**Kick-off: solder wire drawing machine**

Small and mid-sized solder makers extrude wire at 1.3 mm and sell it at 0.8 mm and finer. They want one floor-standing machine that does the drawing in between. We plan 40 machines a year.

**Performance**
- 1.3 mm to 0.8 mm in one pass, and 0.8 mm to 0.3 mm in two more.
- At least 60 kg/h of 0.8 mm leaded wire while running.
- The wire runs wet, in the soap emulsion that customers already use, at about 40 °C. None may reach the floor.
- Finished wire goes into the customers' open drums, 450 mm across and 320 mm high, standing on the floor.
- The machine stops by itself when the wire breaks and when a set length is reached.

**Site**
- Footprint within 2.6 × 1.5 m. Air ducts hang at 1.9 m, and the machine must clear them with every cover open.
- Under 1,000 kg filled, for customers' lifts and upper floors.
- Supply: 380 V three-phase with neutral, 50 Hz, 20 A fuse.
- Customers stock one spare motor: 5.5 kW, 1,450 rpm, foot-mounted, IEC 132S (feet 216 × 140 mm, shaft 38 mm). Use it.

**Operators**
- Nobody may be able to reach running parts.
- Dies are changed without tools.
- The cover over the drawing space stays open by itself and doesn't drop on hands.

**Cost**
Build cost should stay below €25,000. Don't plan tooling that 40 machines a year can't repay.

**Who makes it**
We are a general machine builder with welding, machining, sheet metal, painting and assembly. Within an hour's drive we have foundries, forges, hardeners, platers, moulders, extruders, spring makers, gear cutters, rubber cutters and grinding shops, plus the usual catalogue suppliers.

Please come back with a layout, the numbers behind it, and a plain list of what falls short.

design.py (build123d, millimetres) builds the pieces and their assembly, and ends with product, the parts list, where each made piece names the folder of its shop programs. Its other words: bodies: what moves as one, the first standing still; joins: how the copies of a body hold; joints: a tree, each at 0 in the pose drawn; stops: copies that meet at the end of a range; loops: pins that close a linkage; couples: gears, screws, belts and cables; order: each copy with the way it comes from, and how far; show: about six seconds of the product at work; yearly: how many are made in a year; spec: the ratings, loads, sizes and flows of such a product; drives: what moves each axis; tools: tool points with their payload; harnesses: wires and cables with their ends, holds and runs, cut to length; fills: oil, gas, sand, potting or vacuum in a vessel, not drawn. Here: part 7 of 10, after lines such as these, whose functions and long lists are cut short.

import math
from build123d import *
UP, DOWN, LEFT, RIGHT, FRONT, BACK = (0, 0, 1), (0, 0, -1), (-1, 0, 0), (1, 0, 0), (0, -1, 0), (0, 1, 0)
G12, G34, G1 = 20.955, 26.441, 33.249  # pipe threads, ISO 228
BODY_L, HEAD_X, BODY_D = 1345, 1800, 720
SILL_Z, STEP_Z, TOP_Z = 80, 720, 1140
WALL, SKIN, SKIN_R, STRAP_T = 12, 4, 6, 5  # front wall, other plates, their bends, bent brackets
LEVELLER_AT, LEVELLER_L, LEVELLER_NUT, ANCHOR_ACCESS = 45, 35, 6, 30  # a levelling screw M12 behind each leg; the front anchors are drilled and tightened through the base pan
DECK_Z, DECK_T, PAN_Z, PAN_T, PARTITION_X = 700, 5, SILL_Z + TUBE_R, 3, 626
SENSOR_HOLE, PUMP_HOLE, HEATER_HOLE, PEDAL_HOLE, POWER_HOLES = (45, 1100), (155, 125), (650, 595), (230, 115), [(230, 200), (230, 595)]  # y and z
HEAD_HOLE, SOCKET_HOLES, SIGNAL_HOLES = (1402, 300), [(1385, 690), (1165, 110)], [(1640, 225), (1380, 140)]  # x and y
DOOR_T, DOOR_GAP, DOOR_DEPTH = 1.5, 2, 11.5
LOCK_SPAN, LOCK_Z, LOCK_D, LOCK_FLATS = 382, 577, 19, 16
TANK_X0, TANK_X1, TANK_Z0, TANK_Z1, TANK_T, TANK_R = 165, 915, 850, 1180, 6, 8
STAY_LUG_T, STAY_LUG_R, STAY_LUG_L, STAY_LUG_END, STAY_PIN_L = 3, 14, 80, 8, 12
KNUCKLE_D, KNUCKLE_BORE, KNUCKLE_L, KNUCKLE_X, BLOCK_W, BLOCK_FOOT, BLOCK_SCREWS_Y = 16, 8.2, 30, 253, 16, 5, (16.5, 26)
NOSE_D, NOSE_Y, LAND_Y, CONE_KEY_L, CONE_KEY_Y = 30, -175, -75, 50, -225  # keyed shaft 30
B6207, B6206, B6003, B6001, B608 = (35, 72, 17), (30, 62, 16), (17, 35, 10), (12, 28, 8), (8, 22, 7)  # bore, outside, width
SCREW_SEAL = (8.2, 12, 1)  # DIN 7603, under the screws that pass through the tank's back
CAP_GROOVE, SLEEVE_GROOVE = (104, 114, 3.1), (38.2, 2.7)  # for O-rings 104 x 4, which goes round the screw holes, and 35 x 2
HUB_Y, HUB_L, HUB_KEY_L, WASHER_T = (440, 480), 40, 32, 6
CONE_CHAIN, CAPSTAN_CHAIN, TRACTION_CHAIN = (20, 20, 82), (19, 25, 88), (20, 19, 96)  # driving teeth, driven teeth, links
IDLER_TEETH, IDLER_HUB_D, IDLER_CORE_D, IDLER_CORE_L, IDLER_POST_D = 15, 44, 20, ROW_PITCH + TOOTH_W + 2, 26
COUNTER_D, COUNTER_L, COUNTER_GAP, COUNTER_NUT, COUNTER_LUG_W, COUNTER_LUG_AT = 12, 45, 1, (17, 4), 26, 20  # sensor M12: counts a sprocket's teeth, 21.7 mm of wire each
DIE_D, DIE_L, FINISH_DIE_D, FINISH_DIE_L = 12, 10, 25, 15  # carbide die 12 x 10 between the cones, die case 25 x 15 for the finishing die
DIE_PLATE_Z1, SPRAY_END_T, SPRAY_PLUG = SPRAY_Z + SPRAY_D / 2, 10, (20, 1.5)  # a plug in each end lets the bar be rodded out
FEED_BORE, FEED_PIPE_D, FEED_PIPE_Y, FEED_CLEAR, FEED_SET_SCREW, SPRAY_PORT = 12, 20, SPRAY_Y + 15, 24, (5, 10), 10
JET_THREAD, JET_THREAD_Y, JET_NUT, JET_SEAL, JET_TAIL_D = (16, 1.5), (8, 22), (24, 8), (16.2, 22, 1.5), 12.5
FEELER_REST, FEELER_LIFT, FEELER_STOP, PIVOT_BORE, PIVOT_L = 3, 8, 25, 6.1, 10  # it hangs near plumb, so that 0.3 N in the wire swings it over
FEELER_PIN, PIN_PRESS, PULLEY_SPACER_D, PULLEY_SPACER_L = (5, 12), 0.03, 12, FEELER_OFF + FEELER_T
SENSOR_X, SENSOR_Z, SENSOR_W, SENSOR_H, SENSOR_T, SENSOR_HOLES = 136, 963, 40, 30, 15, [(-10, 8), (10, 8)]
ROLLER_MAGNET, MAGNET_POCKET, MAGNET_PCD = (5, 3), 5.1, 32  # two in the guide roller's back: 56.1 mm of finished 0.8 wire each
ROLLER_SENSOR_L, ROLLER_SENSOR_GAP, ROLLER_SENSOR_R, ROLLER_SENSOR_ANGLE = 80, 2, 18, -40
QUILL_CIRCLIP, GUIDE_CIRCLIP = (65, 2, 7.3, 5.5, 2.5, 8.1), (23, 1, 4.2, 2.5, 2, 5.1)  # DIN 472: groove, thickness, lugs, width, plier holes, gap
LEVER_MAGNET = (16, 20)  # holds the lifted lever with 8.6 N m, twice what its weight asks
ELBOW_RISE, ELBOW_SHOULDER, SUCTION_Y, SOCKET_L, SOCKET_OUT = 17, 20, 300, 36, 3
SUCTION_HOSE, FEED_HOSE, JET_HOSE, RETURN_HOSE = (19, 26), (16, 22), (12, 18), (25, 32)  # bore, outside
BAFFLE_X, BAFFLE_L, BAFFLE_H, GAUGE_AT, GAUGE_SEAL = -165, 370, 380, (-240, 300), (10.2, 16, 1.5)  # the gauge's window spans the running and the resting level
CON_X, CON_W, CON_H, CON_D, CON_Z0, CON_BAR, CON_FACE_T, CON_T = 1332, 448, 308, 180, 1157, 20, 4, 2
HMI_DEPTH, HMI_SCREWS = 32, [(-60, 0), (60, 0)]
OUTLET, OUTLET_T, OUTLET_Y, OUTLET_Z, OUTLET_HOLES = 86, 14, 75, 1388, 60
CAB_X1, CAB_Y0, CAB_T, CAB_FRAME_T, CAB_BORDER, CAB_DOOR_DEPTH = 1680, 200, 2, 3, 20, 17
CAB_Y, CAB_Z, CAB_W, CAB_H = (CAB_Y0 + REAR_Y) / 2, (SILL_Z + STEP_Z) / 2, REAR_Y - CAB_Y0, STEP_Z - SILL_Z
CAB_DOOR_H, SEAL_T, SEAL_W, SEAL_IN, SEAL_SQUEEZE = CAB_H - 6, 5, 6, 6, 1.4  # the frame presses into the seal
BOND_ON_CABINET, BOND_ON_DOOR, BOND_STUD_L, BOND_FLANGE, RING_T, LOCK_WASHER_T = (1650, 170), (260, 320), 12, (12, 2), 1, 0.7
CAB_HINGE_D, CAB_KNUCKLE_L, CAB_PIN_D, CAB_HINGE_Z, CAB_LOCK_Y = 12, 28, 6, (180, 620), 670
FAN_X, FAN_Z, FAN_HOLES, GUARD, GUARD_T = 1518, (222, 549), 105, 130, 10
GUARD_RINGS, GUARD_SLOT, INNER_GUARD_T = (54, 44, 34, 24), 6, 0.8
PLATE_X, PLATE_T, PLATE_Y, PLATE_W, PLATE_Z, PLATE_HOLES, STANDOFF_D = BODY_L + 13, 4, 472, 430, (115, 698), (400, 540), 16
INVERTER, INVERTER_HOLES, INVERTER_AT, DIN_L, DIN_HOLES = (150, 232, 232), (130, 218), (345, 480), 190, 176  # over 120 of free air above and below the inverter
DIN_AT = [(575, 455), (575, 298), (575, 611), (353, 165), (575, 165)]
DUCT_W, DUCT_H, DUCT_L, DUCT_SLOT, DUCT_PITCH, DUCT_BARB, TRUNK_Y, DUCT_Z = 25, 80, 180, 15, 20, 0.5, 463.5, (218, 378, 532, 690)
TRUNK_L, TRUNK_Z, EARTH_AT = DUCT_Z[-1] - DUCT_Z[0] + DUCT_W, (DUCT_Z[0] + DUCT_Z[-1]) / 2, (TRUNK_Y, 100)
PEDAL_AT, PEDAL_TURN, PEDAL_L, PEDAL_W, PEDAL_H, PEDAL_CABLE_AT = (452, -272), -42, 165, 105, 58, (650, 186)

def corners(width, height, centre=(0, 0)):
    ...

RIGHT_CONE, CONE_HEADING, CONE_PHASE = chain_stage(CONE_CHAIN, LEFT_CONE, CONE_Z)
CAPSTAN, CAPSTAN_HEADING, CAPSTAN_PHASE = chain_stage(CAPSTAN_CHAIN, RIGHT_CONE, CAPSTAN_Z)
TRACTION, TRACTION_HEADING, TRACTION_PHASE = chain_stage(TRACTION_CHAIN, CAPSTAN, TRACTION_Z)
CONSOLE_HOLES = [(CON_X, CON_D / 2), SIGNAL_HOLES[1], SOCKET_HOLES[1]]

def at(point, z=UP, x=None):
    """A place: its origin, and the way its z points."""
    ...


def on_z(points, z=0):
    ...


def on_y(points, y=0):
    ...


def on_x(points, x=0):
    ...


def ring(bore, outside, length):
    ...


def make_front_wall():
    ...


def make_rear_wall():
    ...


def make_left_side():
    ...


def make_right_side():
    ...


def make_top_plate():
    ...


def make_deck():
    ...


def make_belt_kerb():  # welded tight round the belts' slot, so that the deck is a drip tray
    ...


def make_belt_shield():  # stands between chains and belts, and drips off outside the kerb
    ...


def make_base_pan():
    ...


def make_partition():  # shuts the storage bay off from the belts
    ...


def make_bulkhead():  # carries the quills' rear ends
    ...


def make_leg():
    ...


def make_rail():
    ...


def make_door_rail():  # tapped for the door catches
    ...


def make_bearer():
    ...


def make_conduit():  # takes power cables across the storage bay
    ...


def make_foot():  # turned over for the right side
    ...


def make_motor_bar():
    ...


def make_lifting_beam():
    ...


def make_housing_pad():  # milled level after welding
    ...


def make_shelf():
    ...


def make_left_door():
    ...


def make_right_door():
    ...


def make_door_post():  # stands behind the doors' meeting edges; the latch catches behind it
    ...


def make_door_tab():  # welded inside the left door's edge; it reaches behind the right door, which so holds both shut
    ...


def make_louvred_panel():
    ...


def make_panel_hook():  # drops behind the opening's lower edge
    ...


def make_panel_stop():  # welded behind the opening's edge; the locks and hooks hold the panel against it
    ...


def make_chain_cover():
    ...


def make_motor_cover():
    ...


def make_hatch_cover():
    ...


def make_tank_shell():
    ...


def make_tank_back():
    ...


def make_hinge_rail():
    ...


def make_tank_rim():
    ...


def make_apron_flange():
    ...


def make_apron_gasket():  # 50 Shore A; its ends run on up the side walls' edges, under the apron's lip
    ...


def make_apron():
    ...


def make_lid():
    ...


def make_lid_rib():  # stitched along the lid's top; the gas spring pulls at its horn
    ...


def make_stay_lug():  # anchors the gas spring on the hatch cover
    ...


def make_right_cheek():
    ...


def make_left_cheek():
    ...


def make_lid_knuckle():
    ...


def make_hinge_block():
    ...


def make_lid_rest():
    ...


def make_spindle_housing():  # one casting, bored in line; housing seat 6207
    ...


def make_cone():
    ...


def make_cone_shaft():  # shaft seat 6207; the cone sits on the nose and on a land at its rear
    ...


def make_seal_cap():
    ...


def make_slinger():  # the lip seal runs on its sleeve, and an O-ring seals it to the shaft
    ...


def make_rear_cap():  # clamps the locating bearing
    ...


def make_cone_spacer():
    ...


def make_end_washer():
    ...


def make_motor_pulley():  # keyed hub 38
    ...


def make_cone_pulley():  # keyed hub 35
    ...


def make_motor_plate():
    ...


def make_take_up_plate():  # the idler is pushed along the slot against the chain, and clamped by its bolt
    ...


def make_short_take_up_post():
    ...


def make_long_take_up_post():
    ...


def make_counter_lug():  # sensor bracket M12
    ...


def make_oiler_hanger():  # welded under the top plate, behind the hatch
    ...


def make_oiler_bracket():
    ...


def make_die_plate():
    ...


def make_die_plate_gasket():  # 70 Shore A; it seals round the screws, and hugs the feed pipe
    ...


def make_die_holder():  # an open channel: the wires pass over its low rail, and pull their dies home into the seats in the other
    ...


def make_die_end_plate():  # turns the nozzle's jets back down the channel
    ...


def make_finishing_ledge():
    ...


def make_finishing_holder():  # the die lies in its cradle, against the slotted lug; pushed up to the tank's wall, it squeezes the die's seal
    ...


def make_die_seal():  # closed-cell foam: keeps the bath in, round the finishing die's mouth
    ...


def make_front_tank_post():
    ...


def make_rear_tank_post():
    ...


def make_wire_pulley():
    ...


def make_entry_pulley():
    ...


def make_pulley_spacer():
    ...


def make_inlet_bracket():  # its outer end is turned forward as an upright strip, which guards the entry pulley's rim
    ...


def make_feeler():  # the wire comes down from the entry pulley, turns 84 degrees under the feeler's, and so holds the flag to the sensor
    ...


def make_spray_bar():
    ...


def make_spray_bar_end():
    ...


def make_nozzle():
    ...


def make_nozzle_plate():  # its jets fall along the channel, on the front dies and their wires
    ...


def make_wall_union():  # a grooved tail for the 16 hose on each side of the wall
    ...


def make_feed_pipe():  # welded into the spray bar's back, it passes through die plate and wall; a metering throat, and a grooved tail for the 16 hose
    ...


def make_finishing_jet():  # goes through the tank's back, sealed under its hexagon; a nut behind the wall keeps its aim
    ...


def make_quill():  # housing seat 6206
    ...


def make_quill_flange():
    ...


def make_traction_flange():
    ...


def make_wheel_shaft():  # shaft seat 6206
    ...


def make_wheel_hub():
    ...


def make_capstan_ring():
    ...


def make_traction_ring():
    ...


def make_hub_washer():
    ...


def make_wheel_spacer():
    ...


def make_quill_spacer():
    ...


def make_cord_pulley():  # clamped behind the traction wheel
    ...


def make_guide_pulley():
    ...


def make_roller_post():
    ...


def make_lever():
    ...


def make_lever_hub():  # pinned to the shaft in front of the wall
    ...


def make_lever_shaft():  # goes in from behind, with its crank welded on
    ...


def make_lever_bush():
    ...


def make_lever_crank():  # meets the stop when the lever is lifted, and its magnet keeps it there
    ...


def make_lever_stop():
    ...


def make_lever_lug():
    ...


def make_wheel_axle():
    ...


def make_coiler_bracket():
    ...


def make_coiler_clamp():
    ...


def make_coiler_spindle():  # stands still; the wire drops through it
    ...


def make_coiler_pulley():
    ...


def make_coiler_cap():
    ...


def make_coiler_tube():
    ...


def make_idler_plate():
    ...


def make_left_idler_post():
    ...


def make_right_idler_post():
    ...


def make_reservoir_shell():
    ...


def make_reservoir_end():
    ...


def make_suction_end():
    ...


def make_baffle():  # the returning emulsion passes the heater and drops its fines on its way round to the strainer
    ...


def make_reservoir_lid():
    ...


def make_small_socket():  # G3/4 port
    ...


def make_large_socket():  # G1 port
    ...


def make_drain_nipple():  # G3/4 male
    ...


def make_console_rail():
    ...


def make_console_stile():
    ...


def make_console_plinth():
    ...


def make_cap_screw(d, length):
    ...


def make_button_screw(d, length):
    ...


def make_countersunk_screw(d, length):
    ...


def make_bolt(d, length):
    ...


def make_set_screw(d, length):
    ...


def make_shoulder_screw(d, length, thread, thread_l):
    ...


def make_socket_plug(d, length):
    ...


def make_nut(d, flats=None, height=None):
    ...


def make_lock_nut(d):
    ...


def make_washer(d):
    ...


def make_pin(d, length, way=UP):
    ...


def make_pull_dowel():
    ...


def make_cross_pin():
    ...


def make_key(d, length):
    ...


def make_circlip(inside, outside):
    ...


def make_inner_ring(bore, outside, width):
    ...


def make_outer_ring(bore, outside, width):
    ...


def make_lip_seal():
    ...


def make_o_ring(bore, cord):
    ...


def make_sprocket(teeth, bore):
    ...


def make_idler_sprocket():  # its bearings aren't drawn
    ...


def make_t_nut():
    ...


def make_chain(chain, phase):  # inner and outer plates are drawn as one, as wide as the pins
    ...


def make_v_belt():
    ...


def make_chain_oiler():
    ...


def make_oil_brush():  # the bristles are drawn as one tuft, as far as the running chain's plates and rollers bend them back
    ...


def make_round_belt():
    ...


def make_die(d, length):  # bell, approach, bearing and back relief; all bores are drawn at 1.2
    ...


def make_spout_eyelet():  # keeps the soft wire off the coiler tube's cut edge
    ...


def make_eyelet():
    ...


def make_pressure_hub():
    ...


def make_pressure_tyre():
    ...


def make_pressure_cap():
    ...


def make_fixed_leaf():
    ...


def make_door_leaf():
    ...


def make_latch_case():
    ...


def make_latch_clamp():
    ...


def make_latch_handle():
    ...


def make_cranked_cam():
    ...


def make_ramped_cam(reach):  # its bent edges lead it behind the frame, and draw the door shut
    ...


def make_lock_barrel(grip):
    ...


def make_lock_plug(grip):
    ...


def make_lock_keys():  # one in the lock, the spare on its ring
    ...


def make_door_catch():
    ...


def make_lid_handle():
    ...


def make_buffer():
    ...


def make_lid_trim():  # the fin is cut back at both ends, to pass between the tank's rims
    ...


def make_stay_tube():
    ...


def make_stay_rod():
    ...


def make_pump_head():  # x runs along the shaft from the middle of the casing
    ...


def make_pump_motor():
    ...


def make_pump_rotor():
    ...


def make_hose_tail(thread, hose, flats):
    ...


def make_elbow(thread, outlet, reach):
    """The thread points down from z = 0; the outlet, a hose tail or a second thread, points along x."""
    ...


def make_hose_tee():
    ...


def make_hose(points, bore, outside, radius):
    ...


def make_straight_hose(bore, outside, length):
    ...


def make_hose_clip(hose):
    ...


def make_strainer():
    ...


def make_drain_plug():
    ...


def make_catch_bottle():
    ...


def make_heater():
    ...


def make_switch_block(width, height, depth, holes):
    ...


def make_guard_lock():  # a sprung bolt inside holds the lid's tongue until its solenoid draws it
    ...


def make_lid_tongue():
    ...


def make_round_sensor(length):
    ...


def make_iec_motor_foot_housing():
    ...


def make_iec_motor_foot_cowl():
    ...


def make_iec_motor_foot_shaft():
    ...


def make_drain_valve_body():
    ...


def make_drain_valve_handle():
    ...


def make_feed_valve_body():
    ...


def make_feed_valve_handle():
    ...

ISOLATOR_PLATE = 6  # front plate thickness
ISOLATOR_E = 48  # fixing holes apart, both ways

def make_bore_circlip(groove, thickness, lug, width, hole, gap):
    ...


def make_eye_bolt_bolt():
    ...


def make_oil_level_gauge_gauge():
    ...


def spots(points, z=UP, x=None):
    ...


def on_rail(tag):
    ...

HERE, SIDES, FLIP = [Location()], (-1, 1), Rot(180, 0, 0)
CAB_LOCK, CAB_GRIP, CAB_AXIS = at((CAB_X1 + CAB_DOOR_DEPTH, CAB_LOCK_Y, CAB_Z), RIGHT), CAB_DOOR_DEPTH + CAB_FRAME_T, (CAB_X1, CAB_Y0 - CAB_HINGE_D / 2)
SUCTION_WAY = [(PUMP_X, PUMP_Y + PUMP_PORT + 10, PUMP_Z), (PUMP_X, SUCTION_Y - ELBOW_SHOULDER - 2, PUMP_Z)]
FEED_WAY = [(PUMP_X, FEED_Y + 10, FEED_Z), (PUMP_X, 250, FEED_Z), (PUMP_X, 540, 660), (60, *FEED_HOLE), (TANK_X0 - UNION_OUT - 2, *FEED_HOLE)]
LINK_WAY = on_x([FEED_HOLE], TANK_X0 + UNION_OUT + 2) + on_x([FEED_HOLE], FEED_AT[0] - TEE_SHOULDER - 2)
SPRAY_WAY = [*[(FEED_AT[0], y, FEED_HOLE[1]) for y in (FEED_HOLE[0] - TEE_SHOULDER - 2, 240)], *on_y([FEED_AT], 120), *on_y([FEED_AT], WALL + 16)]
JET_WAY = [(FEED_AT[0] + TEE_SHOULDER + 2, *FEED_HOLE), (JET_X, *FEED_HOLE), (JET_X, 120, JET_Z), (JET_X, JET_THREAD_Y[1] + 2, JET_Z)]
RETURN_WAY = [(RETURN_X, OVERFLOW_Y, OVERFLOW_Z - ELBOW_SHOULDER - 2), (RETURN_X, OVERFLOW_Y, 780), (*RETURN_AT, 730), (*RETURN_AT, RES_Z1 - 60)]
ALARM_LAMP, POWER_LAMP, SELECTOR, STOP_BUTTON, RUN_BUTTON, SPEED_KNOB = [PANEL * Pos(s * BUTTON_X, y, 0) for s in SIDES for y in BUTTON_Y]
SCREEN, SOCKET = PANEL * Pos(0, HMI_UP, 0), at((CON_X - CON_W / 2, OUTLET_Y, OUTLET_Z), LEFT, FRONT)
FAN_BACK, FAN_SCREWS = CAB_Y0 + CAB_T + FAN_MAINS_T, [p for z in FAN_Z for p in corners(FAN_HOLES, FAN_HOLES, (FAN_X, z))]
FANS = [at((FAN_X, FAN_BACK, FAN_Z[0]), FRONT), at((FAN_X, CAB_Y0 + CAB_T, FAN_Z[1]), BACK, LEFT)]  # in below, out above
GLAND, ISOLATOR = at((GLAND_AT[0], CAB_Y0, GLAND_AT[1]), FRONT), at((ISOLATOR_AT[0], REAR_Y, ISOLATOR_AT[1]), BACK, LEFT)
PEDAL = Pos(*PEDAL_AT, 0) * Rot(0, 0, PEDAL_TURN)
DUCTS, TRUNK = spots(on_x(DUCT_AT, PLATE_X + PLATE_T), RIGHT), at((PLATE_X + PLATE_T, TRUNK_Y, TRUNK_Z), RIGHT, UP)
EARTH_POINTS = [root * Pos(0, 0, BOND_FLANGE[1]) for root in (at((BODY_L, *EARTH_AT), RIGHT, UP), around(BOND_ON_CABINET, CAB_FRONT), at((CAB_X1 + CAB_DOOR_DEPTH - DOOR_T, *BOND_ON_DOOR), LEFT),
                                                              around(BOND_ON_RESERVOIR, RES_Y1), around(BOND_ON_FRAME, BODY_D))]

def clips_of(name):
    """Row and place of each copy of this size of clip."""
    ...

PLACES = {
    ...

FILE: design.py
    "Yoke screw": [SCREEN * Pos(*p, -HMI_DEPTH - DOOR_T) * FLIP for p in HMI_SCREWS],
    "Lamp body": [ALARM_LAMP, POWER_LAMP],
    "Alarm lens": [ALARM_LAMP],
    "Power lens": [POWER_LAMP],
    "Lamp terminals": [ALARM_LAMP, POWER_LAMP],
    "Lamp nut": [ALARM_LAMP, POWER_LAMP],
    "Selector head": [SELECTOR],
    "Selector handle": [SELECTOR],
    "Selector nut": [SELECTOR],
    "Selector contacts": [SELECTOR],
    "Stop body": [STOP_BUTTON],
    "Stop head": [STOP_BUTTON],
    "Stop nut": [STOP_BUTTON],
    "Stop contacts": [STOP_BUTTON],
    "Run barrel": [RUN_BUTTON],
    "Run button": [RUN_BUTTON],
    "Run nut": [RUN_BUTTON],
    "Run contacts": [RUN_BUTTON],
    "Speed pot": [SPEED_KNOB * Rot(0, 0, -90)],
    "Pot nut": [SPEED_KNOB],
    "Pot shaft": [SPEED_KNOB * Pos(0, 0, -8)],
    "Speed knob": [SPEED_KNOB],
    "Outlet": [SOCKET],
    "Outlet screw": [SOCKET * Pos(s * OUTLET_HOLES / 2, 0, OUTLET_T - 4) for s in SIDES],
    "Outlet nut": [SOCKET * Pos(s * OUTLET_HOLES / 2, 0, -CON_T) * FLIP for s in SIDES],
    # Electrical cabinet
    "Cabinet shell": HERE,
    "Cabinet back": HERE,
    "Cabinet frame": [at((CAB_X1, CAB_Y, CAB_Z), RIGHT)],
    "Cabinet door": [at((CAB_X1 + CAB_DOOR_DEPTH, CAB_Y, CAB_Z), RIGHT)],
    "Door liner": [at((CAB_X1 + SEAL_T - SEAL_SQUEEZE, CAB_Y, CAB_Z), RIGHT)],
    "Door seal": [at((CAB_X1 - SEAL_SQUEEZE, CAB_Y, CAB_Z), RIGHT)],
    "Frame knuckle": [Pos(*CAB_AXIS, z) for z in CAB_HINGE_Z],
    "Door knuckle": [Pos(*CAB_AXIS, z) for z in CAB_HINGE_Z],
    "Hinge pin": [Pos(*CAB_AXIS, z + CAB_KNUCKLE_L) for z in CAB_HINGE_Z],
    "Cabinet lock barrel": [CAB_LOCK],
    "Cabinet lock nut": [CAB_LOCK * Pos(0, 0, -DOOR_T - 3)],
    "Cabinet lock plug": [CAB_LOCK],
    "Cabinet lock cam": [CAB_LOCK * Pos(0, 0, -CAB_GRIP - 0.1)],
    "Standoff": spots(on_x(corners(*PLATE_HOLES, (PLATE_Y, CAB_Z)), BODY_L), RIGHT),
    "Mounting plate": [at((PLATE_X, PLATE_Y, CAB_Z), RIGHT)],
    "Plate screw": spots(on_x(corners(*PLATE_HOLES, (PLATE_Y, CAB_Z)), PLATE_X + PLATE_T), RIGHT),
    "DIN rail": spots(on_x(DIN_AT, PLATE_X + PLATE_T), RIGHT),
    "DIN screw": spots([(PLATE_X + PLATE_T + 1, y + s * DIN_HOLES / 2, z) for y, z in DIN_AT for s in SIDES], RIGHT),
    "Inverter": spots(on_x([INVERTER_AT], PLATE_X + PLATE_T), RIGHT),
    "Inverter screw": spots(on_x(corners(*INVERTER_HOLES, INVERTER_AT), PLATE_X + PLATE_T + 4), RIGHT),
    "Drive breaker": [on_rail("Q1")],
    "Pump breaker": [on_rail("Q2")],
    "Line breaker": [on_rail("F1"), on_rail("F2")],
    "Drive contactor": [on_rail("K1")],
    "Small contactor": [on_rail("K2"), on_rail("K3")],
    "Safety relay": [on_rail("K4")],
    "Controller": [on_rail("A1")],
    "Power supply": [on_rail("G1")],
    "Control terminals": [on_rail("X2")],
    "Power terminals": [on_rail("X1")],
    "Mains terminals": [on_rail("X0")],
    "Duct": DUCTS,
    "Trunk duct": [TRUNK],
    "Duct lid": DUCTS,
    "Trunk lid": [TRUNK],
    "Duct screw": [duct * Pos(s * length / 3, 0, 1.5) for ducts, length in ((DUCTS, DUCT_L), ([TRUNK], TRUNK_L)) for duct in ducts for s in SIDES],
    "Earth stud": EARTH_POINTS[:1],
    "Bond stud": EARTH_POINTS[1:],
    "Earth washer": [point * Pos(0, 0, RING_T) for point in EARTH_POINTS],
    "Earth nut": [point * Pos(0, 0, RING_T + LOCK_WASHER_T) for point in EARTH_POINTS],
    "Fan frame": FANS,
    "Fan rotor": FANS,
    "Fan leads": FANS,
    "Fan guard": spots([(FAN_X, CAB_Y0, z) for z in FAN_Z], FRONT),
    "Inner guard": spots([(FAN_X, FAN_BACK, z) for z in FAN_Z], BACK),
    "Fan screw": spots(on_y(FAN_SCREWS, CAB_Y0 - GUARD_T / 2), FRONT),
    "Fan nut": spots(on_y(FAN_SCREWS, FAN_BACK + INNER_GUARD_T), BACK),
    "Gland body": [GLAND],
    "Gland seal": [GLAND],
    "Gland dome": [GLAND],
    "Gland nut": [GLAND],
    "Isolator plate": [ISOLATOR],
    "Isolator body": [ISOLATOR],
    "Isolator knob": [ISOLATOR],
    "Isolator terminals": [ISOLATOR],
    "Isolator screw": [ISOLATOR * Pos(*p, ISOLATOR_PLATE - 2.5) for p in corners(ISOLATOR_E, ISOLATOR_E)],
    "Pedal gland": spots(on_y([PEDAL_CABLE_AT], WALL), BACK),
    "Sensor gland": [at((TANK_X0, *SENSOR_HOLE), LEFT)],
    "Small gland": [*spots([(0, *PUMP_HOLE), (0, *HEATER_HOLE)], LEFT), at((*SOCKET_HOLES[0], STEP_Z + SKIN))],
    "Large gland": [at((*SIGNAL_HOLES[0], STEP_Z + SKIN))],
    "Loom gland": [at((*HEAD_HOLE, STEP_Z + SKIN))],
    "Wall grommet": spots(on_x(POWER_HOLES, BODY_L), RIGHT) + spots(on_z(CONSOLE_HOLES[:2], TOP_Z)),
    "Narrow grommet": [at((BODY_L, *PEDAL_HOLE), RIGHT), at((*SOCKET_HOLES[1], TOP_Z))],
    "Partition grommet": spots(on_x(POWER_HOLES, PARTITION_X), LEFT),
    "Cable clip": [place for _, place in clips_of("Cable clip")],
    "Small cable clip": [place for _, place in clips_of("Small cable clip")],
    "Loom clip": [place for _, place in clips_of("Loom clip")],
    "Large cable clip": [place for _, place in clips_of("Large cable clip")],
    "Mains clip": [place for _, place in clips_of("Mains clip")],
    "Sensor clip": [place for _, place in clips_of("Sensor clip")],
    "Console clip": [place for _, place in clips_of("Console clip")],
    "Pedal base": [PEDAL],
    "Pedal": [PEDAL],
}
SHARED = {  # standard parts with several uses
    "Button screw M4x6": ("DIN screw", "Duct screw"),
    "Button screw M4x8": ("Shield screw", "Cover screw", "Hatch screw", "Console screw"),
    "Button screw M4x16": ("Tongue screw", "Outlet screw"),
    "Button screw M5x10": ("Handle screw", "Reservoir screw"),
    "Cap screw M6x16": ("Holder screw", "Quill screw"),
    "Cap screw M8x16": ("Tank pulley screw", "Flange screw"),
    "Cap screw M8x20": ("Rear cap screw", "Bracket screw"),
    "Cap screw M8x35": ("Die plate screw", "Entry screw"),
    "Nut M4": ("Tongue nut", "Outlet nut"),
    "Washer M6": ("Oiler washer", "Feeler washer"),
    "Washer M10": ("Motor washer", "Take-up washer"),
    "Pressure hose clip": ("Feed clip", "Link clip", "Spray clip"),
}
PLACES.update({part: [place for use in uses for place in PLACES[use]] for part, uses in SHARED.items()})

if __name__ == "__main__":
    assembly = Compound(children=[
        *[place * piece for piece in [make_front_wall()] for place in PLACES["Front wall"]],  # Front wall
        *[place * piece for piece in [make_rear_wall()] for place in PLACES["Rear wall"]],  # Rear wall
        *[place * piece for piece in [make_left_side()] for place in PLACES["Left side"]],  # Left side

        *[place * piece for piece in [make_right_side()] for place in PLACES["Right side"]],  # Right side
        *[place * piece for piece in [make_top_plate()] for place in PLACES["Top plate"]],  # Top plate
        *[place * piece for piece in [make_deck()] for place in PLACES["Deck"]],  # Deck
        *[place * piece for piece in [make_belt_kerb()] for place in PLACES["Belt kerb"]],  # Belt kerb
        *[place * piece for piece in [make_belt_shield()] for place in PLACES["Belt shield"]],  # Belt shield
        *[place * piece for piece in [make_catch_bottle()] for place in PLACES["Catch bottle"]],  # Catch bottle
        *[place * piece for piece in [make_base_pan()] for place in PLACES["Base pan"]],  # Base pan
        *[place * piece for piece in [make_partition()] for place in PLACES["Partition"]],  # Partition
        *[place * piece for piece in [make_bulkhead()] for place in PLACES["Bulkhead"]],  # Bulkhead
        *[place * piece for piece in [make_leg()] for place in PLACES["Leg"]],  # Leg
        *[place * piece for piece in [make_foot()] for place in PLACES["Foot"]],  # Foot
        *[place * piece for piece in [make_bolt(12, LEVELLER_L)] for place in PLACES["Levelling screw"]],  # Levelling screw
        *[place * piece for piece in [make_nut(12, height=LEVELLER_NUT)] for place in PLACES["Levelling nut"]],  # Levelling nut
        *[place * piece for piece in [make_rail()] for place in PLACES["Rail"]],  # Rail
        *[place * piece for piece in [make_door_rail()] for place in PLACES["Door rail"]],  # Door rail
        *[place * piece for piece in [make_bearer()] for place in PLACES["Bearer"]],  # Bearer
        *[place * piece for piece in [make_motor_bar()] for place in PLACES["Motor bar"]],  # Motor bar
        *[place * piece for piece in [make_housing_pad()] for place in PLACES["Housing pad"]],  # Housing pad
        *[place * piece for piece in [make_lifting_beam()] for place in PLACES["Lifting beam"]],  # Lifting beam
        *[place * piece for piece in [make_eye_bolt_bolt()] for place in PLACES["Eye bolt"]],  # Eye bolt
        *[place * piece for piece in [make_conduit()] for place in PLACES["Conduit"]],  # Conduit
        *[place * piece for piece in [make_shelf()] for place in PLACES["Shelf"]],  # Shelf
        *[place * piece for piece in [make_left_door()] for place in PLACES["Left door"]],  # Left door
        *[place * piece for piece in [make_right_door()] for place in PLACES["Right door"]],  # Right door
        *[place * piece for piece in [make_door_post()] for place in PLACES["Door post"]],  # Door post
        *[place * piece for piece in [make_door_tab()] for place in PLACES["Door tab"]],  # Door tab
        *[place * piece for piece in [make_fixed_leaf()] for place in PLACES["Fixed leaf"]],  # Fixed leaf
        *[place * piece for piece in [make_door_leaf()] for place in PLACES["Door leaf"]],  # Door leaf
        *[place * piece for piece in [make_countersunk_screw(5, 16)] for place in PLACES["Hinge screw"]],  # Hinge screw
        *[place * piece for piece in [make_countersunk_screw(5, 12)] for place in PLACES["Leaf screw"]],  # Leaf screw
        *[place * piece for piece in [make_nut(5)] for place in PLACES["Leaf nut"]],  # Leaf nut
        *[place * piece for piece in [make_latch_case()] for place in PLACES["Latch case"]],  # Latch case
        *[place * piece for piece in [make_latch_clamp()] for place in PLACES["Latch clamp"]],  # Latch clamp
        *[place * piece for piece in [make_latch_handle()] for place in PLACES["Latch handle"]],  # Latch handle
        *[place * piece for piece in [make_cranked_cam()] for place in PLACES["Latch cam"]],  # Latch cam
        *[place * piece for piece in [make_door_catch()] for place in PLACES["Door catch"]],  # Door catch
        *[place * piece for piece in [make_cap_screw(4, 20)] for place in PLACES["Catch screw"]],  # Catch screw
        *[place * piece for piece in [make_louvred_panel()] for place in PLACES["Louvred panel"]],  # Louvred panel
        *[place * piece for piece in [make_panel_hook()] for place in PLACES["Panel hook"]],  # Panel hook
        *[place * piece for piece in [make_panel_stop()] for place in PLACES["Panel stop"]],  # Panel stop
        *[place * piece for piece in [make_lock_barrel(WALL)] for place in PLACES["Panel lock barrel"]],  # Panel lock barrel
        *[place * piece for piece in [make_nut(LOCK_D, 22, 3)] for place in PLACES["Panel lock nut"]],  # Panel lock nut
        *[place * piece for piece in [make_lock_plug(WALL)] for place in PLACES["Panel lock plug"]],  # Panel lock plug
        *[place * piece for piece in [make_ramped_cam(36)] for place in PLACES["Panel lock cam"]],  # Panel lock cam
        *[place * piece for piece in [make_lock_keys()] for place in PLACES["Lock keys"]],  # Lock keys
        *[place * piece for piece in [make_chain_cover()] for place in PLACES["Chain cover"]],  # Chain cover
        *[place * piece for piece in [make_motor_cover()] for place in PLACES["Motor cover"]],  # Motor cover
        *[place * piece for piece in [make_hatch_cover()] for place in PLACES["Hatch cover"]],  # Hatch cover
        *[place * piece for piece in [make_tank_shell()] for place in PLACES["Tank shell"]],  # Tank shell
        *[place * piece for piece in [make_tank_back()] for place in PLACES["Tank back"]],  # Tank back
        *[place * piece for piece in [make_hinge_rail()] for place in PLACES["Hinge rail"]],  # Hinge rail
        *[place * piece for piece in [make_tank_rim()] for place in PLACES["Tank rim"]],  # Tank rim
        *[place * piece for piece in [make_apron_flange()] for place in PLACES["Apron flange"]],  # Apron flange
        *[place * piece for piece in [make_apron_gasket()] for place in PLACES["Apron gasket"]],  # Apron gasket
        *[place * piece for piece in [make_apron()] for place in PLACES["Apron"]],  # Apron
        *[place * piece for piece in [make_button_screw(6, 16)] for place in PLACES["Apron screw"]],  # Apron screw
        *[place * piece for piece in [make_lid()] for place in PLACES["Lid"]],  # Lid
        *[place * piece for piece in [make_right_cheek()] for place in PLACES["Right cheek"]],  # Right cheek
        *[place * piece for piece in [make_left_cheek()] for place in PLACES["Left cheek"]],  # Left cheek
        *[place * piece for piece in [make_lid_trim()] for place in PLACES["Lid trim"]],  # Lid trim
        *[place * piece for piece in [make_lid_rib()] for place in PLACES["Lid rib"]],  # Lid rib
        *[place * piece for piece in [make_lid_knuckle()] for place in PLACES["Lid knuckle"]],  # Lid knuckle
        *[place * piece for piece in [make_hinge_block()] for place in PLACES["Hinge block"]],  # Hinge block
        *[place * piece for piece in [make_cap_screw(5, 10)] for place in PLACES["Block screw"]],  # Block screw
        *[place * piece for piece in [make_shoulder_screw(8, KNUCKLE_L, 6, 11)] for place in PLACES["Lid pivot"]],  # Lid pivot
        *[place * piece for piece in [make_lid_handle()] for place in PLACES["Lid handle"]],  # Lid handle
        *[place * piece for piece in [make_lid_rest()] for place in PLACES["Lid rest"]],  # Lid rest
        *[place * piece for piece in [make_buffer()] for place in PLACES["Buffer"]],  # Buffer
        *[place * piece for piece in [make_stay_lug()] for place in PLACES["Stay lug"]],  # Stay lug
        *[place * piece for piece in [make_stay_tube()] for place in PLACES["Gas spring tube"]],  # Gas spring tube
        *[place * piece for piece in [make_stay_rod()] for place in PLACES["Gas spring rod"]],  # Gas spring rod
        *[place * piece for piece in [make_washer(8)] for place in PLACES["Stay washer"]],  # Stay washer
        *[place * piece for piece in [make_shoulder_screw(8, STAY_PIN_L, 6, 11)] for place in PLACES["Stay pin"]],  # Stay pin
        *[place * piece for piece in [make_lock_nut(6)] for place in PLACES["Stay nut"]],  # Stay nut
        *[place * piece for piece in [make_guard_lock()] for place in PLACES["Lid switch"]],  # Lid switch
        *[place * piece for piece in [make_button_screw(4, 25)] for place in PLACES["Switch screw"]],  # Switch screw
        *[place * piece for piece in [make_lid_tongue()] for place in PLACES["Lid tongue"]],  # Lid tongue
        *[place * piece for piece in [make_spindle_housing()] for place in PLACES["Spindle housing"]],  # Spindle housing
        *[place * piece for piece in [make_washer(12)] for place in PLACES["Housing washer"]],  # Housing washer
        *[place * piece for piece in [make_bolt(12, 35)] for place in PLACES["Housing bolt"]],  # Housing bolt
        *[place * piece for piece in [make_pull_dowel()] for place in PLACES["Housing dowel"]],  # Housing dowel
        *[place * piece for piece in [make_cone_shaft()] for place in PLACES["Cone shaft"]],  # Cone shaft
        *[place * piece for piece in [make_inner_ring(*B6207)] for place in PLACES["Cone bearing inner"]],  # Cone bearing inner
        *[place * piece for piece in [make_outer_ring(*B6207)] for place in PLACES["Cone bearing outer"]],  # Cone bearing outer
        *[place * piece for piece in [make_seal_cap()] for place in PLACES["Seal cap"]],  # Seal cap
        *[place * piece for piece in [make_o_ring(CAP_GROOVE[0], 4)] for place in PLACES["Cap O-ring"]],  # Cap O-ring
        *[place * piece for piece in [make_lip_seal()] for place in PLACES["Lip seal"]],  # Lip seal
        *[place * piece for piece in [ring(*SCREW_SEAL)] for place in PLACES["Screw seal"]],  # Screw seal
        *[place * piece for piece in [make_cap_screw(8, 45)] for place in PLACES["Seal cap screw"]],  # Seal cap screw
        *[place * piece for piece in [make_slinger()] for place in PLACES["Slinger"]],  # Slinger
        *[place * piece for piece in [make_o_ring(B6207[0], 2)] for place in PLACES["Sleeve O-ring"]],  # Sleeve O-ring
        *[place * piece for piece in [make_key(NOSE_D, CONE_KEY_L)] for place in PLACES["Cone key"]],  # Cone key
        *[place * piece for piece in [make_cone()] for place in PLACES["Cone"]],  # Cone
        *[place * piece for piece in [make_end_washer()] for place in PLACES["End washer"]],  # End washer
        *[place * piece for piece in [make_bolt(12, 30)] for place in PLACES["End bolt"]],  # End bolt
        *[place * piece for piece in [make_rear_cap()] for place in PLACES["Rear cap"]],  # Rear cap
        *[place * piece for piece in [make_cone_spacer()] for place in PLACES["Cone spacer"]],  # Cone spacer
        *[place * piece for piece in [make_iec_motor_foot_housing()] for place in PLACES["Motor housing"]],  # Motor housing
        *[place * piece for piece in [make_iec_motor_foot_cowl()] for place in PLACES["Motor cowl"]],  # Motor cowl
        *[place * piece for piece in [make_iec_motor_foot_shaft()] for place in PLACES["Motor shaft"]],  # Motor shaft
        *[place * piece for piece in [make_motor_plate()] for place in PLACES["Motor plate"]],  # Motor plate
        *[place * piece for piece in [make_pin(16, 130, DOWN)] for place in PLACES["Jack stud"]],  # Jack stud
        *[place * piece for piece in [make_nut(16)] for place in PLACES["Jack nut"]],  # Jack nut
        *[place * piece for piece in [make_bolt(10, 45)] for place in PLACES["Motor bolt"]],  # Motor bolt
        *[place * piece for piece in [make_lock_nut(10)] for place in PLACES["Motor nut"]],  # Motor nut
        *[place * piece for piece in [make_motor_pulley()] for place in PLACES["Motor pulley"]],  # Motor pulley
        *[place * piece for piece in [make_set_screw(8, 12)] for place in PLACES["Motor set screw"]],  # Motor set screw
        *[place * piece for piece in [make_cone_pulley()] for place in PLACES["Cone pulley"]],  # Cone pulley
        *[place * piece for piece in [make_v_belt()] for place in PLACES["V-belt"]],  # V-belt
        *[place * piece for piece in [make_key(B6207[0], HUB_KEY_L)] for place in PLACES["Large key"]],  # Large key
        *[place * piece for piece in [make_key(B6206[0], HUB_KEY_L)] for place in PLACES["Small key"]],  # Small key
        *[place * piece for piece in [make_sprocket(CONE_CHAIN[0], B6207[0])] for place in PLACES["Cone sprocket"]],  # Cone sprocket
        *[place * piece for piece in [make_sprocket(CAPSTAN_CHAIN[0], B6207[0])] for place in PLACES["Take-off sprocket"]],  # Take-off sprocket
        *[place * piece for piece in [make_sprocket(CAPSTAN_CHAIN[1], B6206[0])] for place in PLACES["Capstan sprocket"]],  # Capstan sprocket
        *[place * piece for piece in [make_sprocket(TRACTION_CHAIN[0], B6206[0])] for place in PLACES["Relay sprocket"]],  # Relay sprocket
        *[place * piece for piece in [make_sprocket(TRACTION_CHAIN[1], B6206[0])] for place in PLACES["Traction sprocket"]],  # Traction sprocket
        *[place * piece for piece in [make_chain(CONE_CHAIN, CONE_PHASE)] for place in PLACES["Cone chain"]],  # Cone chain
        *[place * piece for piece in [make_chain(CAPSTAN_CHAIN, CAPSTAN_PHASE)] for place in PLACES["Capstan chain"]],  # Capstan chain
        *[place * piece for piece in [make_chain(TRACTION_CHAIN, TRACTION_PHASE)] for place in PLACES["Traction chain"]],  # Traction chain
        *[place * piece for piece in [make_take_up_plate()] for place in PLACES["Take-up plate"]],  # Take-up plate
        *[place * piece for piece in [make_button_screw(8, 20)] for place in PLACES["Take-up screw"]],  # Take-up screw
        *[place * piece for piece in [make_t_nut()] for place in PLACES["Take-up nut"]],  # Take-up nut
        *[place * piece for piece in [make_short_take_up_post()] for place in PLACES["Short take-up post"]],  # Short take-up post
        *[place * piece for piece in [make_long_take_up_post()] for place in PLACES["Long take-up post"]],  # Long take-up post
        *[place * piece for piece in [ring(10.1, IDLER_CORE_D, IDLER_CORE_L)] for place in PLACES["Idler core"]],  # Idler core
        *[place * piece for piece in [make_idler_sprocket()] for place in PLACES["Idler sprocket"]],  # Idler sprocket
        *[place * piece for piece in [make_bolt(10, 50)] for place in PLACES["Short take-up bolt"]],  # Short take-up bolt
        *[place * piece for piece in [make_bolt(10, 90)] for place in PLACES["Long take-up bolt"]],  # Long take-up bolt
        *[place * piece for piece in [make_oiler_hanger()] for place in PLACES["Oiler hanger"]],  # Oiler hanger
        *[place * piece for piece in [make_oiler_bracket()] for place in PLACES["Oiler bracket"]],  # Oiler bracket
        *[place * piece for piece in [make_bolt(6, 12)] for place in PLACES["Oiler screw"]],  # Oiler screw
        *[place * piece for piece in [make_chain_oiler()] for place in PLACES["Chain oiler"]],  # Chain oiler
        *[place * piece for piece in [make_oil_brush()] for place in PLACES["Oil brush"]],  # Oil brush
        *[place * piece for piece in [make_counter_lug()] for place in PLACES["Counter lug"]],  # Counter lug
        *[place * piece for piece in [make_round_sensor(COUNTER_L)] for place in PLACES["Count sensor"]],  # Count sensor
        *[place * piece for piece in [make_nut(COUNTER_D, *COUNTER_NUT)] for place in PLACES["Sensor nut"]],  # Sensor nut
        *[place * piece for piece in [make_die_plate()] for place in PLACES["Die plate"]],  # Die plate
        *[place * piece for piece in [make_die_plate_gasket()] for place in PLACES["Die plate gasket"]],  # Die plate gasket
        *[place * piece for piece in [make_die_holder()] for place in PLACES["Die holder"]],  # Die holder
        *[place * piece for piece in [make_die(DIE_D, DIE_L)] for place in PLACES["Die"]],  # Die
        *[place * piece for piece in [make_die_end_plate()] for place in PLACES["Die end plate"]],  # Die end plate
        *[place * piece for piece in [make_button_screw(8, 16)] for place in PLACES["End plate screw"]],  # End plate screw
        *[place * piece for piece in [make_finishing_ledge()] for place in PLACES["Finishing ledge"]],  # Finishing ledge
        *[place * piece for piece in [make_finishing_holder()] for place in PLACES["Finishing holder"]],  # Finishing holder
        *[place * piece for piece in [make_die(FINISH_DIE_D, FINISH_DIE_L)] for place in PLACES["Finishing die"]],  # Finishing die
        *[place * piece for piece in [make_die_seal()] for place in PLACES["Die seal"]],  # Die seal
        *[place * piece for piece in [make_cap_screw(5, 16)] for place in PLACES["Finishing screw"]],  # Finishing screw
        *[place * piece for piece in [make_front_tank_post()] for place in PLACES["Front tank post"]],  # Front tank post
        *[place * piece for piece in [make_rear_tank_post()] for place in PLACES["Rear tank post"]],  # Rear tank post
        *[place * piece for piece in [make_wire_pulley()] for place in PLACES["Wire pulley"]],  # Wire pulley
        *[place * piece for piece in [make_entry_pulley()] for place in PLACES["Entry pulley"]],  # Entry pulley
        *[place * piece for piece in [make_inner_ring(*B608)] for place in PLACES["Wire bearing inner"]],  # Wire bearing inner
        *[place * piece for piece in [make_outer_ring(*B608)] for place in PLACES["Wire bearing outer"]],  # Wire bearing outer
        *[place * piece for piece in [make_inner_ring(*B608)] for place in PLACES["Tank bearing inner"]],  # Tank bearing inner
        *[place * piece for piece in [make_outer_ring(*B608)] for place in PLACES["Tank bearing outer"]],  # Tank bearing outer
        *[place * piece for piece in [make_bore_circlip(*GUIDE_CIRCLIP)] for place in PLACES["Wire circlip"]],  # Wire circlip
        *[place * piece for piece in [make_pulley_spacer()] for place in PLACES["Pulley spacer"]],  # Pulley spacer
        *[place * piece for piece in [make_cap_screw(8, 20)] for place in PLACES["Feeler screw"]],  # Feeler screw
        *[place * piece for piece in [make_nut(8)] for place in PLACES["Entry nut"]],  # Entry nut
        *[place * piece for piece in [make_eyelet()] for place in PLACES["Eyelet"]],  # Eyelet
        *[place * piece for piece in [make_inlet_bracket()] for place in PLACES["Inlet bracket"]],  # Inlet bracket
        *[place * piece for piece in [make_cap_screw(6, 12)] for place in PLACES["Inlet screw"]],  # Inlet screw
        *[place * piece for piece in [make_feeler()] for place in PLACES["Feeler"]],  # Feeler
        *[place * piece for piece in [make_shoulder_screw(6, PIVOT_L, 5, 9.5)] for place in PLACES["Feeler pivot"]],  # Feeler pivot
        *[place * piece for piece in [make_pin(*FEELER_PIN)] for place in PLACES["Feeler stop"]],  # Feeler stop
        *[place * piece for piece in [make_switch_block(SENSOR_W, SENSOR_H, SENSOR_T, SENSOR_HOLES)] for place in PLACES["Break sensor"]],  # Break sensor
        *[place * piece for piece in [make_button_screw(4, 20)] for place in PLACES["Sensor screw"]],  # Sensor screw
        *[place * piece for piece in [make_spray_bar()] for place in PLACES["Spray bar"]],  # Spray bar
        *[place * piece for piece in [make_spray_bar_end()] for place in PLACES["Spray bar end"]],  # Spray bar end
        *[place * piece for piece in [make_socket_plug(SPRAY_PLUG[0], SPRAY_END_T)] for place in PLACES["Spray bar plug"]],  # Spray bar plug
        *[place * piece for piece in [make_set_screw(*FEED_SET_SCREW)] for place in PLACES["Spray set screw"]],  # Spray set screw
        *[place * piece for piece in [make_nozzle()] for place in PLACES["Nozzle"]],  # Nozzle
        *[place * piece for piece in [make_nozzle_plate()] for place in PLACES["Nozzle plate"]],  # Nozzle plate
        *[place * piece for piece in [make_feed_pipe()] for place in PLACES["Feed pipe"]],  # Feed pipe
        *[place * piece for piece in [make_finishing_jet()] for place in PLACES["Finishing jet"]],  # Finishing jet
        *[place * piece for piece in [ring(*JET_SEAL)] for place in PLACES["Jet seal"]],  # Jet seal
        *[place * piece for piece in [make_nut(JET_THREAD[0], *JET_NUT)] for place in PLACES["Jet nut"]],  # Jet nut
        *[place * piece for piece in [make_quill()] for place in PLACES["Quill"]],  # Quill
        *[place * piece for piece in [make_quill_flange()] for place in PLACES["Quill flange"]],  # Quill flange
        *[place * piece for piece in [make_traction_flange()] for place in PLACES["Traction flange"]],  # Traction flange
        *[place * piece for piece in [make_wheel_shaft()] for place in PLACES["Wheel shaft"]],  # Wheel shaft
        *[place * piece for piece in [make_inner_ring(*B6206)] for place in PLACES["Quill bearing inner"]],  # Quill bearing inner
        *[place * piece for piece in [make_outer_ring(*B6206)] for place in PLACES["Quill bearing outer"]],  # Quill bearing outer
        *[place * piece for piece in [make_bore_circlip(*QUILL_CIRCLIP)] for place in PLACES["Quill circlip"]],  # Quill circlip
        *[place * piece for piece in [make_quill_spacer()] for place in PLACES["Quill spacer"]],  # Quill spacer
        *[place * piece for piece in [make_wheel_spacer()] for place in PLACES["Wheel spacer"]],  # Wheel spacer
        *[place * piece for piece in [make_cord_pulley()] for place in PLACES["Cord pulley"]],  # Cord pulley
        *[place * piece for piece in [make_set_screw(4, 10)] for place in PLACES["Cord set screw"]],  # Cord set screw
        *[place * piece for piece in [make_wheel_hub()] for place in PLACES["Wheel hub"]],  # Wheel hub
        *[place * piece for piece in [make_capstan_ring()] for place in PLACES["Capstan ring"]],  # Capstan ring
        *[place * piece for piece in [make_traction_ring()] for place in PLACES["Traction ring"]],  # Traction ring
        *[place * piece for piece in [make_hub_washer()] for place in PLACES["Hub washer"]],  # Hub washer
        *[place * piece for piece in [make_countersunk_screw(8, 25)] for place in PLACES["Hub screw"]],  # Hub screw
        *[place * piece for piece in [make_roller_post()] for place in PLACES["Roller post"]],  # Roller post
        *[place * piece for piece in [make_guide_pulley()] for place in PLACES["Guide pulley"]],  # Guide pulley
        *[place * piece for piece in [make_inner_ring(*B608)] for place in PLACES["Guide bearing inner"]],  # Guide bearing inner
        *[place * piece for piece in [make_outer_ring(*B608)] for place in PLACES["Guide bearing outer"]],  # Guide bearing outer
        *[place * piece for piece in [make_bore_circlip(*GUIDE_CIRCLIP)] for place in PLACES["Guide circlip"]],  # Guide circlip
        *[place * piece for piece in [make_cap_screw(8, 75)] for place in PLACES["Roller screw"]],  # Roller screw
        *[place * piece for piece in [make_pin(*ROLLER_MAGNET)] for place in PLACES["Roller magnet"]],  # Roller magnet
        *[place * piece for piece in [make_round_sensor(ROLLER_SENSOR_L)] for place in PLACES["Roller sensor"]],  # Roller sensor
        *[place * piece for piece in [make_lever_bush()] for place in PLACES["Lever bush"]],  # Lever bush
        *[place * piece for piece in [make_lever_shaft()] for place in PLACES["Lever shaft"]],  # Lever shaft
        *[place * piece for piece in [make_lever_hub()] for place in PLACES["Lever hub"]],  # Lever hub
        *[place * piece for piece in [make_lever()] for place in PLACES["Lever"]],  # Lever
        *[place * piece for piece in [make_lever_lug()] for place in PLACES["Lever lug"]],  # Lever lug
        *[place * piece for piece in [make_wheel_axle()] for place in PLACES["Wheel axle"]],  # Wheel axle
        *[place * piece for piece in [make_lever_crank()] for place in PLACES["Lever crank"]],  # Lever crank
        *[place * piece for piece in [make_cross_pin()] for place in PLACES["Crank pin"]],  # Crank pin
        *[place * piece for piece in [make_lever_stop()] for place in PLACES["Lever stop"]],  # Lever stop
        *[place * piece for piece in [make_pin(LEVER_MAGNET[0] - 0.05, LEVER_MAGNET[1])] for place in PLACES["Lever magnet"]],  # Lever magnet
        *[place * piece for piece in [make_pressure_hub()] for place in PLACES["Pressure hub"]],  # Pressure hub
        *[place * piece for piece in [make_pressure_tyre()] for place in PLACES["Pressure tyre"]],  # Pressure tyre
        *[place * piece for piece in [make_pressure_cap()] for place in PLACES["Pressure cap"]],  # Pressure cap
        *[place * piece for piece in [make_inner_ring(*B6001)] for place in PLACES["Wheel bearing inner"]],  # Wheel bearing inner
        *[place * piece for piece in [make_outer_ring(*B6001)] for place in PLACES["Wheel bearing outer"]],  # Wheel bearing outer
        *[place * piece for piece in [make_circlip(11.5, 15)] for place in PLACES["Wheel circlip"]],  # Wheel circlip
        *[place * piece for piece in [make_coiler_bracket()] for place in PLACES["Coiler bracket"]],  # Coiler bracket
        *[place * piece for piece in [make_coiler_clamp()] for place in PLACES["Coiler clamp"]],  # Coiler clamp
        *[place * piece for piece in [make_cap_screw(6, 25)] for place in PLACES["Clamp screw"]],  # Clamp screw
        *[place * piece for piece in [make_coiler_spindle()] for place in PLACES["Coiler spindle"]],  # Coiler spindle
        *[place * piece for piece in [make_inner_ring(*B6003)] for place in PLACES["Coiler bearing inner"]],  # Coiler bearing inner
        *[place * piece for piece in [make_outer_ring(*B6003)] for place in PLACES["Coiler bearing outer"]],  # Coiler bearing outer
        *[place * piece for piece in [make_circlip(16.2, 21)] for place in PLACES["Coiler circlip"]],  # Coiler circlip
        *[place * piece for piece in [make_coiler_pulley()] for place in PLACES["Coiler pulley"]],  # Coiler pulley
        *[place * piece for piece in [make_coiler_cap()] for place in PLACES["Coiler cap"]],  # Coiler cap
        *[place * piece for piece in [make_button_screw(4, 10)] for place in PLACES["Coiler cap screw"]],  # Coiler cap screw
        *[place * piece for piece in [make_coiler_tube()] for place in PLACES["Coiler tube"]],  # Coiler tube
        *[place * piece for piece in [make_spout_eyelet()] for place in PLACES["Spout eyelet"]],  # Spout eyelet
        *[place * piece for piece in [make_set_screw(5, 8)] for place in PLACES["Tube set screw"]],  # Tube set screw
        *[place * piece for piece in [make_idler_plate()] for place in PLACES["Idler plate"]],  # Idler plate
        *[place * piece for piece in [make_button_screw(5, 12)] for place in PLACES["Idler plate screw"]],  # Idler plate screw
        *[place * piece for piece in [make_left_idler_post()] for place in PLACES["Left idler post"]],  # Left idler post
        *[place * piece for piece in [make_right_idler_post()] for place in PLACES["Right idler post"]],  # Right idler post
        *[place * piece for piece in [make_cap_screw(8, 16)] for place in PLACES["Idler screw"]],  # Idler screw
        *[place * piece for piece in [make_round_belt()] for place in PLACES["Round belt"]],  # Round belt
        *[place * piece for piece in [make_reservoir_shell()] for place in PLACES["Reservoir shell"]],  # Reservoir shell
        *[place * piece for piece in [make_reservoir_end()] for place in PLACES["Reservoir end"]],  # Reservoir end
        *[place * piece for piece in [make_suction_end()] for place in PLACES["Suction end"]],  # Suction end
        *[place * piece for piece in [make_baffle()] for place in PLACES["Baffle"]],  # Baffle
        *[place * piece for piece in [make_reservoir_lid()] for place in PLACES["Reservoir lid"]],  # Reservoir lid
        *[place * piece for piece in [make_nut(5, 10, 4)] for place in PLACES["Weld nut"]],  # Weld nut
        *[place * piece for piece in [make_small_socket()] for place in PLACES["Small socket"]],  # Small socket
        *[place * piece for piece in [make_large_socket()] for place in PLACES["Large socket"]],  # Large socket
        *[place * piece for piece in [make_heater()] for place in PLACES["Heater"]],  # Heater
        *[place * piece for piece in [make_drain_plug()] for place in PLACES["Drain plug"]],  # Drain plug
        *[place * piece for piece in [make_oil_level_gauge_gauge()] for place in PLACES["Level gauge"]],  # Level gauge
        *[place * piece for piece in [ring(*GAUGE_SEAL)] for place in PLACES["Gauge seal"]],  # Gauge seal
        *[place * piece for piece in [make_nut(10)] for place in PLACES["Gauge nut"]],  # Gauge nut
        *[place * piece for piece in [make_strainer()] for place in PLACES["Strainer"]],  # Strainer
        *[place * piece for piece in [make_elbow(G34, SUCTION_HOSE[0], 55)] for place in PLACES["Suction elbow"]],  # Suction elbow
        *[place * piece for piece in [make_straight_hose(*SUCTION_HOSE, math.dist(*SUCTION_WAY))] for place in PLACES["Suction hose"]],  # Suction hose
        *[place * piece for piece in [make_hose_tail(G34, SUCTION_HOSE[0], 30)] for place in PLACES["Suction tail"]],  # Suction tail
        *[place * piece for piece in [make_hose_clip(SUCTION_HOSE[1])] for place in PLACES["Suction clip"]],  # Suction clip
        *[place * piece for piece in [make_pump_head()] for place in PLACES["Pump head"]],  # Pump head
        *[place * piece for piece in [make_pump_motor()] for place in PLACES["Pump motor"]],  # Pump motor
        *[place * piece for piece in [make_pump_rotor()] for place in PLACES["Pump rotor"]],  # Pump rotor
        *[place * piece for piece in [make_bolt(6, 20)] for place in PLACES["Pump bolt"]],  # Pump bolt
        *[place * piece for piece in [make_lock_nut(6)] for place in PLACES["Pump nut"]],  # Pump nut
        *[place * piece for piece in [make_elbow(G12, G12, ELBOW_SHOULDER + 12)] for place in PLACES["Feed elbow"]],  # Feed elbow
        *[place * piece for piece in [make_feed_valve_body()] for place in PLACES["Feed valve body"]],  # Feed valve body
        *[place * piece for piece in [make_feed_valve_handle()] for place in PLACES["Feed valve handle"]],  # Feed valve handle
        *[place * piece for piece in [make_hose_tail(G12, FEED_HOSE[0], 24)] for place in PLACES["Feed tail"]],  # Feed tail
        *[place * piece for piece in [make_hose(FEED_WAY, *FEED_HOSE, 100)] for place in PLACES["Feed hose"]],  # Feed hose
        *[place * piece for piece in [make_wall_union()] for place in PLACES["Wall union"]],  # Wall union
        *[place * piece for piece in [make_straight_hose(*FEED_HOSE, math.dist(*LINK_WAY))] for place in PLACES["Link hose"]],  # Link hose
        *[place * piece for piece in [make_hose_tee()] for place in PLACES["Hose tee"]],  # Hose tee
        *[place * piece for piece in [make_hose(SPRAY_WAY, *FEED_HOSE, 100)] for place in PLACES["Spray hose"]],  # Spray hose
        *[place * piece for piece in [make_hose(JET_WAY, *JET_HOSE, 100)] for place in PLACES["Jet hose"]],  # Jet hose
        *[place * piece for piece in [make_hose_clip(JET_HOSE[1])] for place in PLACES["Jet clip"]],  # Jet clip
        *[place * piece for piece in [make_elbow(G1, RETURN_HOSE[0], 55)] for place in PLACES["Overflow elbow"]],  # Overflow elbow
        *[place * piece for piece in [make_hose(RETURN_WAY, *RETURN_HOSE, 100)] for place in PLACES["Return hose"]],  # Return hose
        *[place * piece for piece in [make_hose_clip(RETURN_HOSE[1])] for place in PLACES["Return clip"]],  # Return clip
        *[place * piece for piece in [make_drain_nipple()] for place in PLACES["Drain nipple"]],  # Drain nipple
        *[place * piece for piece in [make_drain_valve_body()] for place in PLACES["Drain valve body"]],  # Drain valve body
        *[place * piece for piece in [make_drain_valve_handle()] for place in PLACES["Drain valve handle"]],  # Drain valve handle
        *[place * piece for piece in [make_console_plinth()] for place in PLACES["Console plinth"]],  # Console plinth
        *[place * piece for piece in [make_console_rail()] for place in PLACES["Console rail"]],  # Console rail
        *[place * piece for piece in [make_console_stile()] for place in PLACES["Console stile"]],  # Console stile
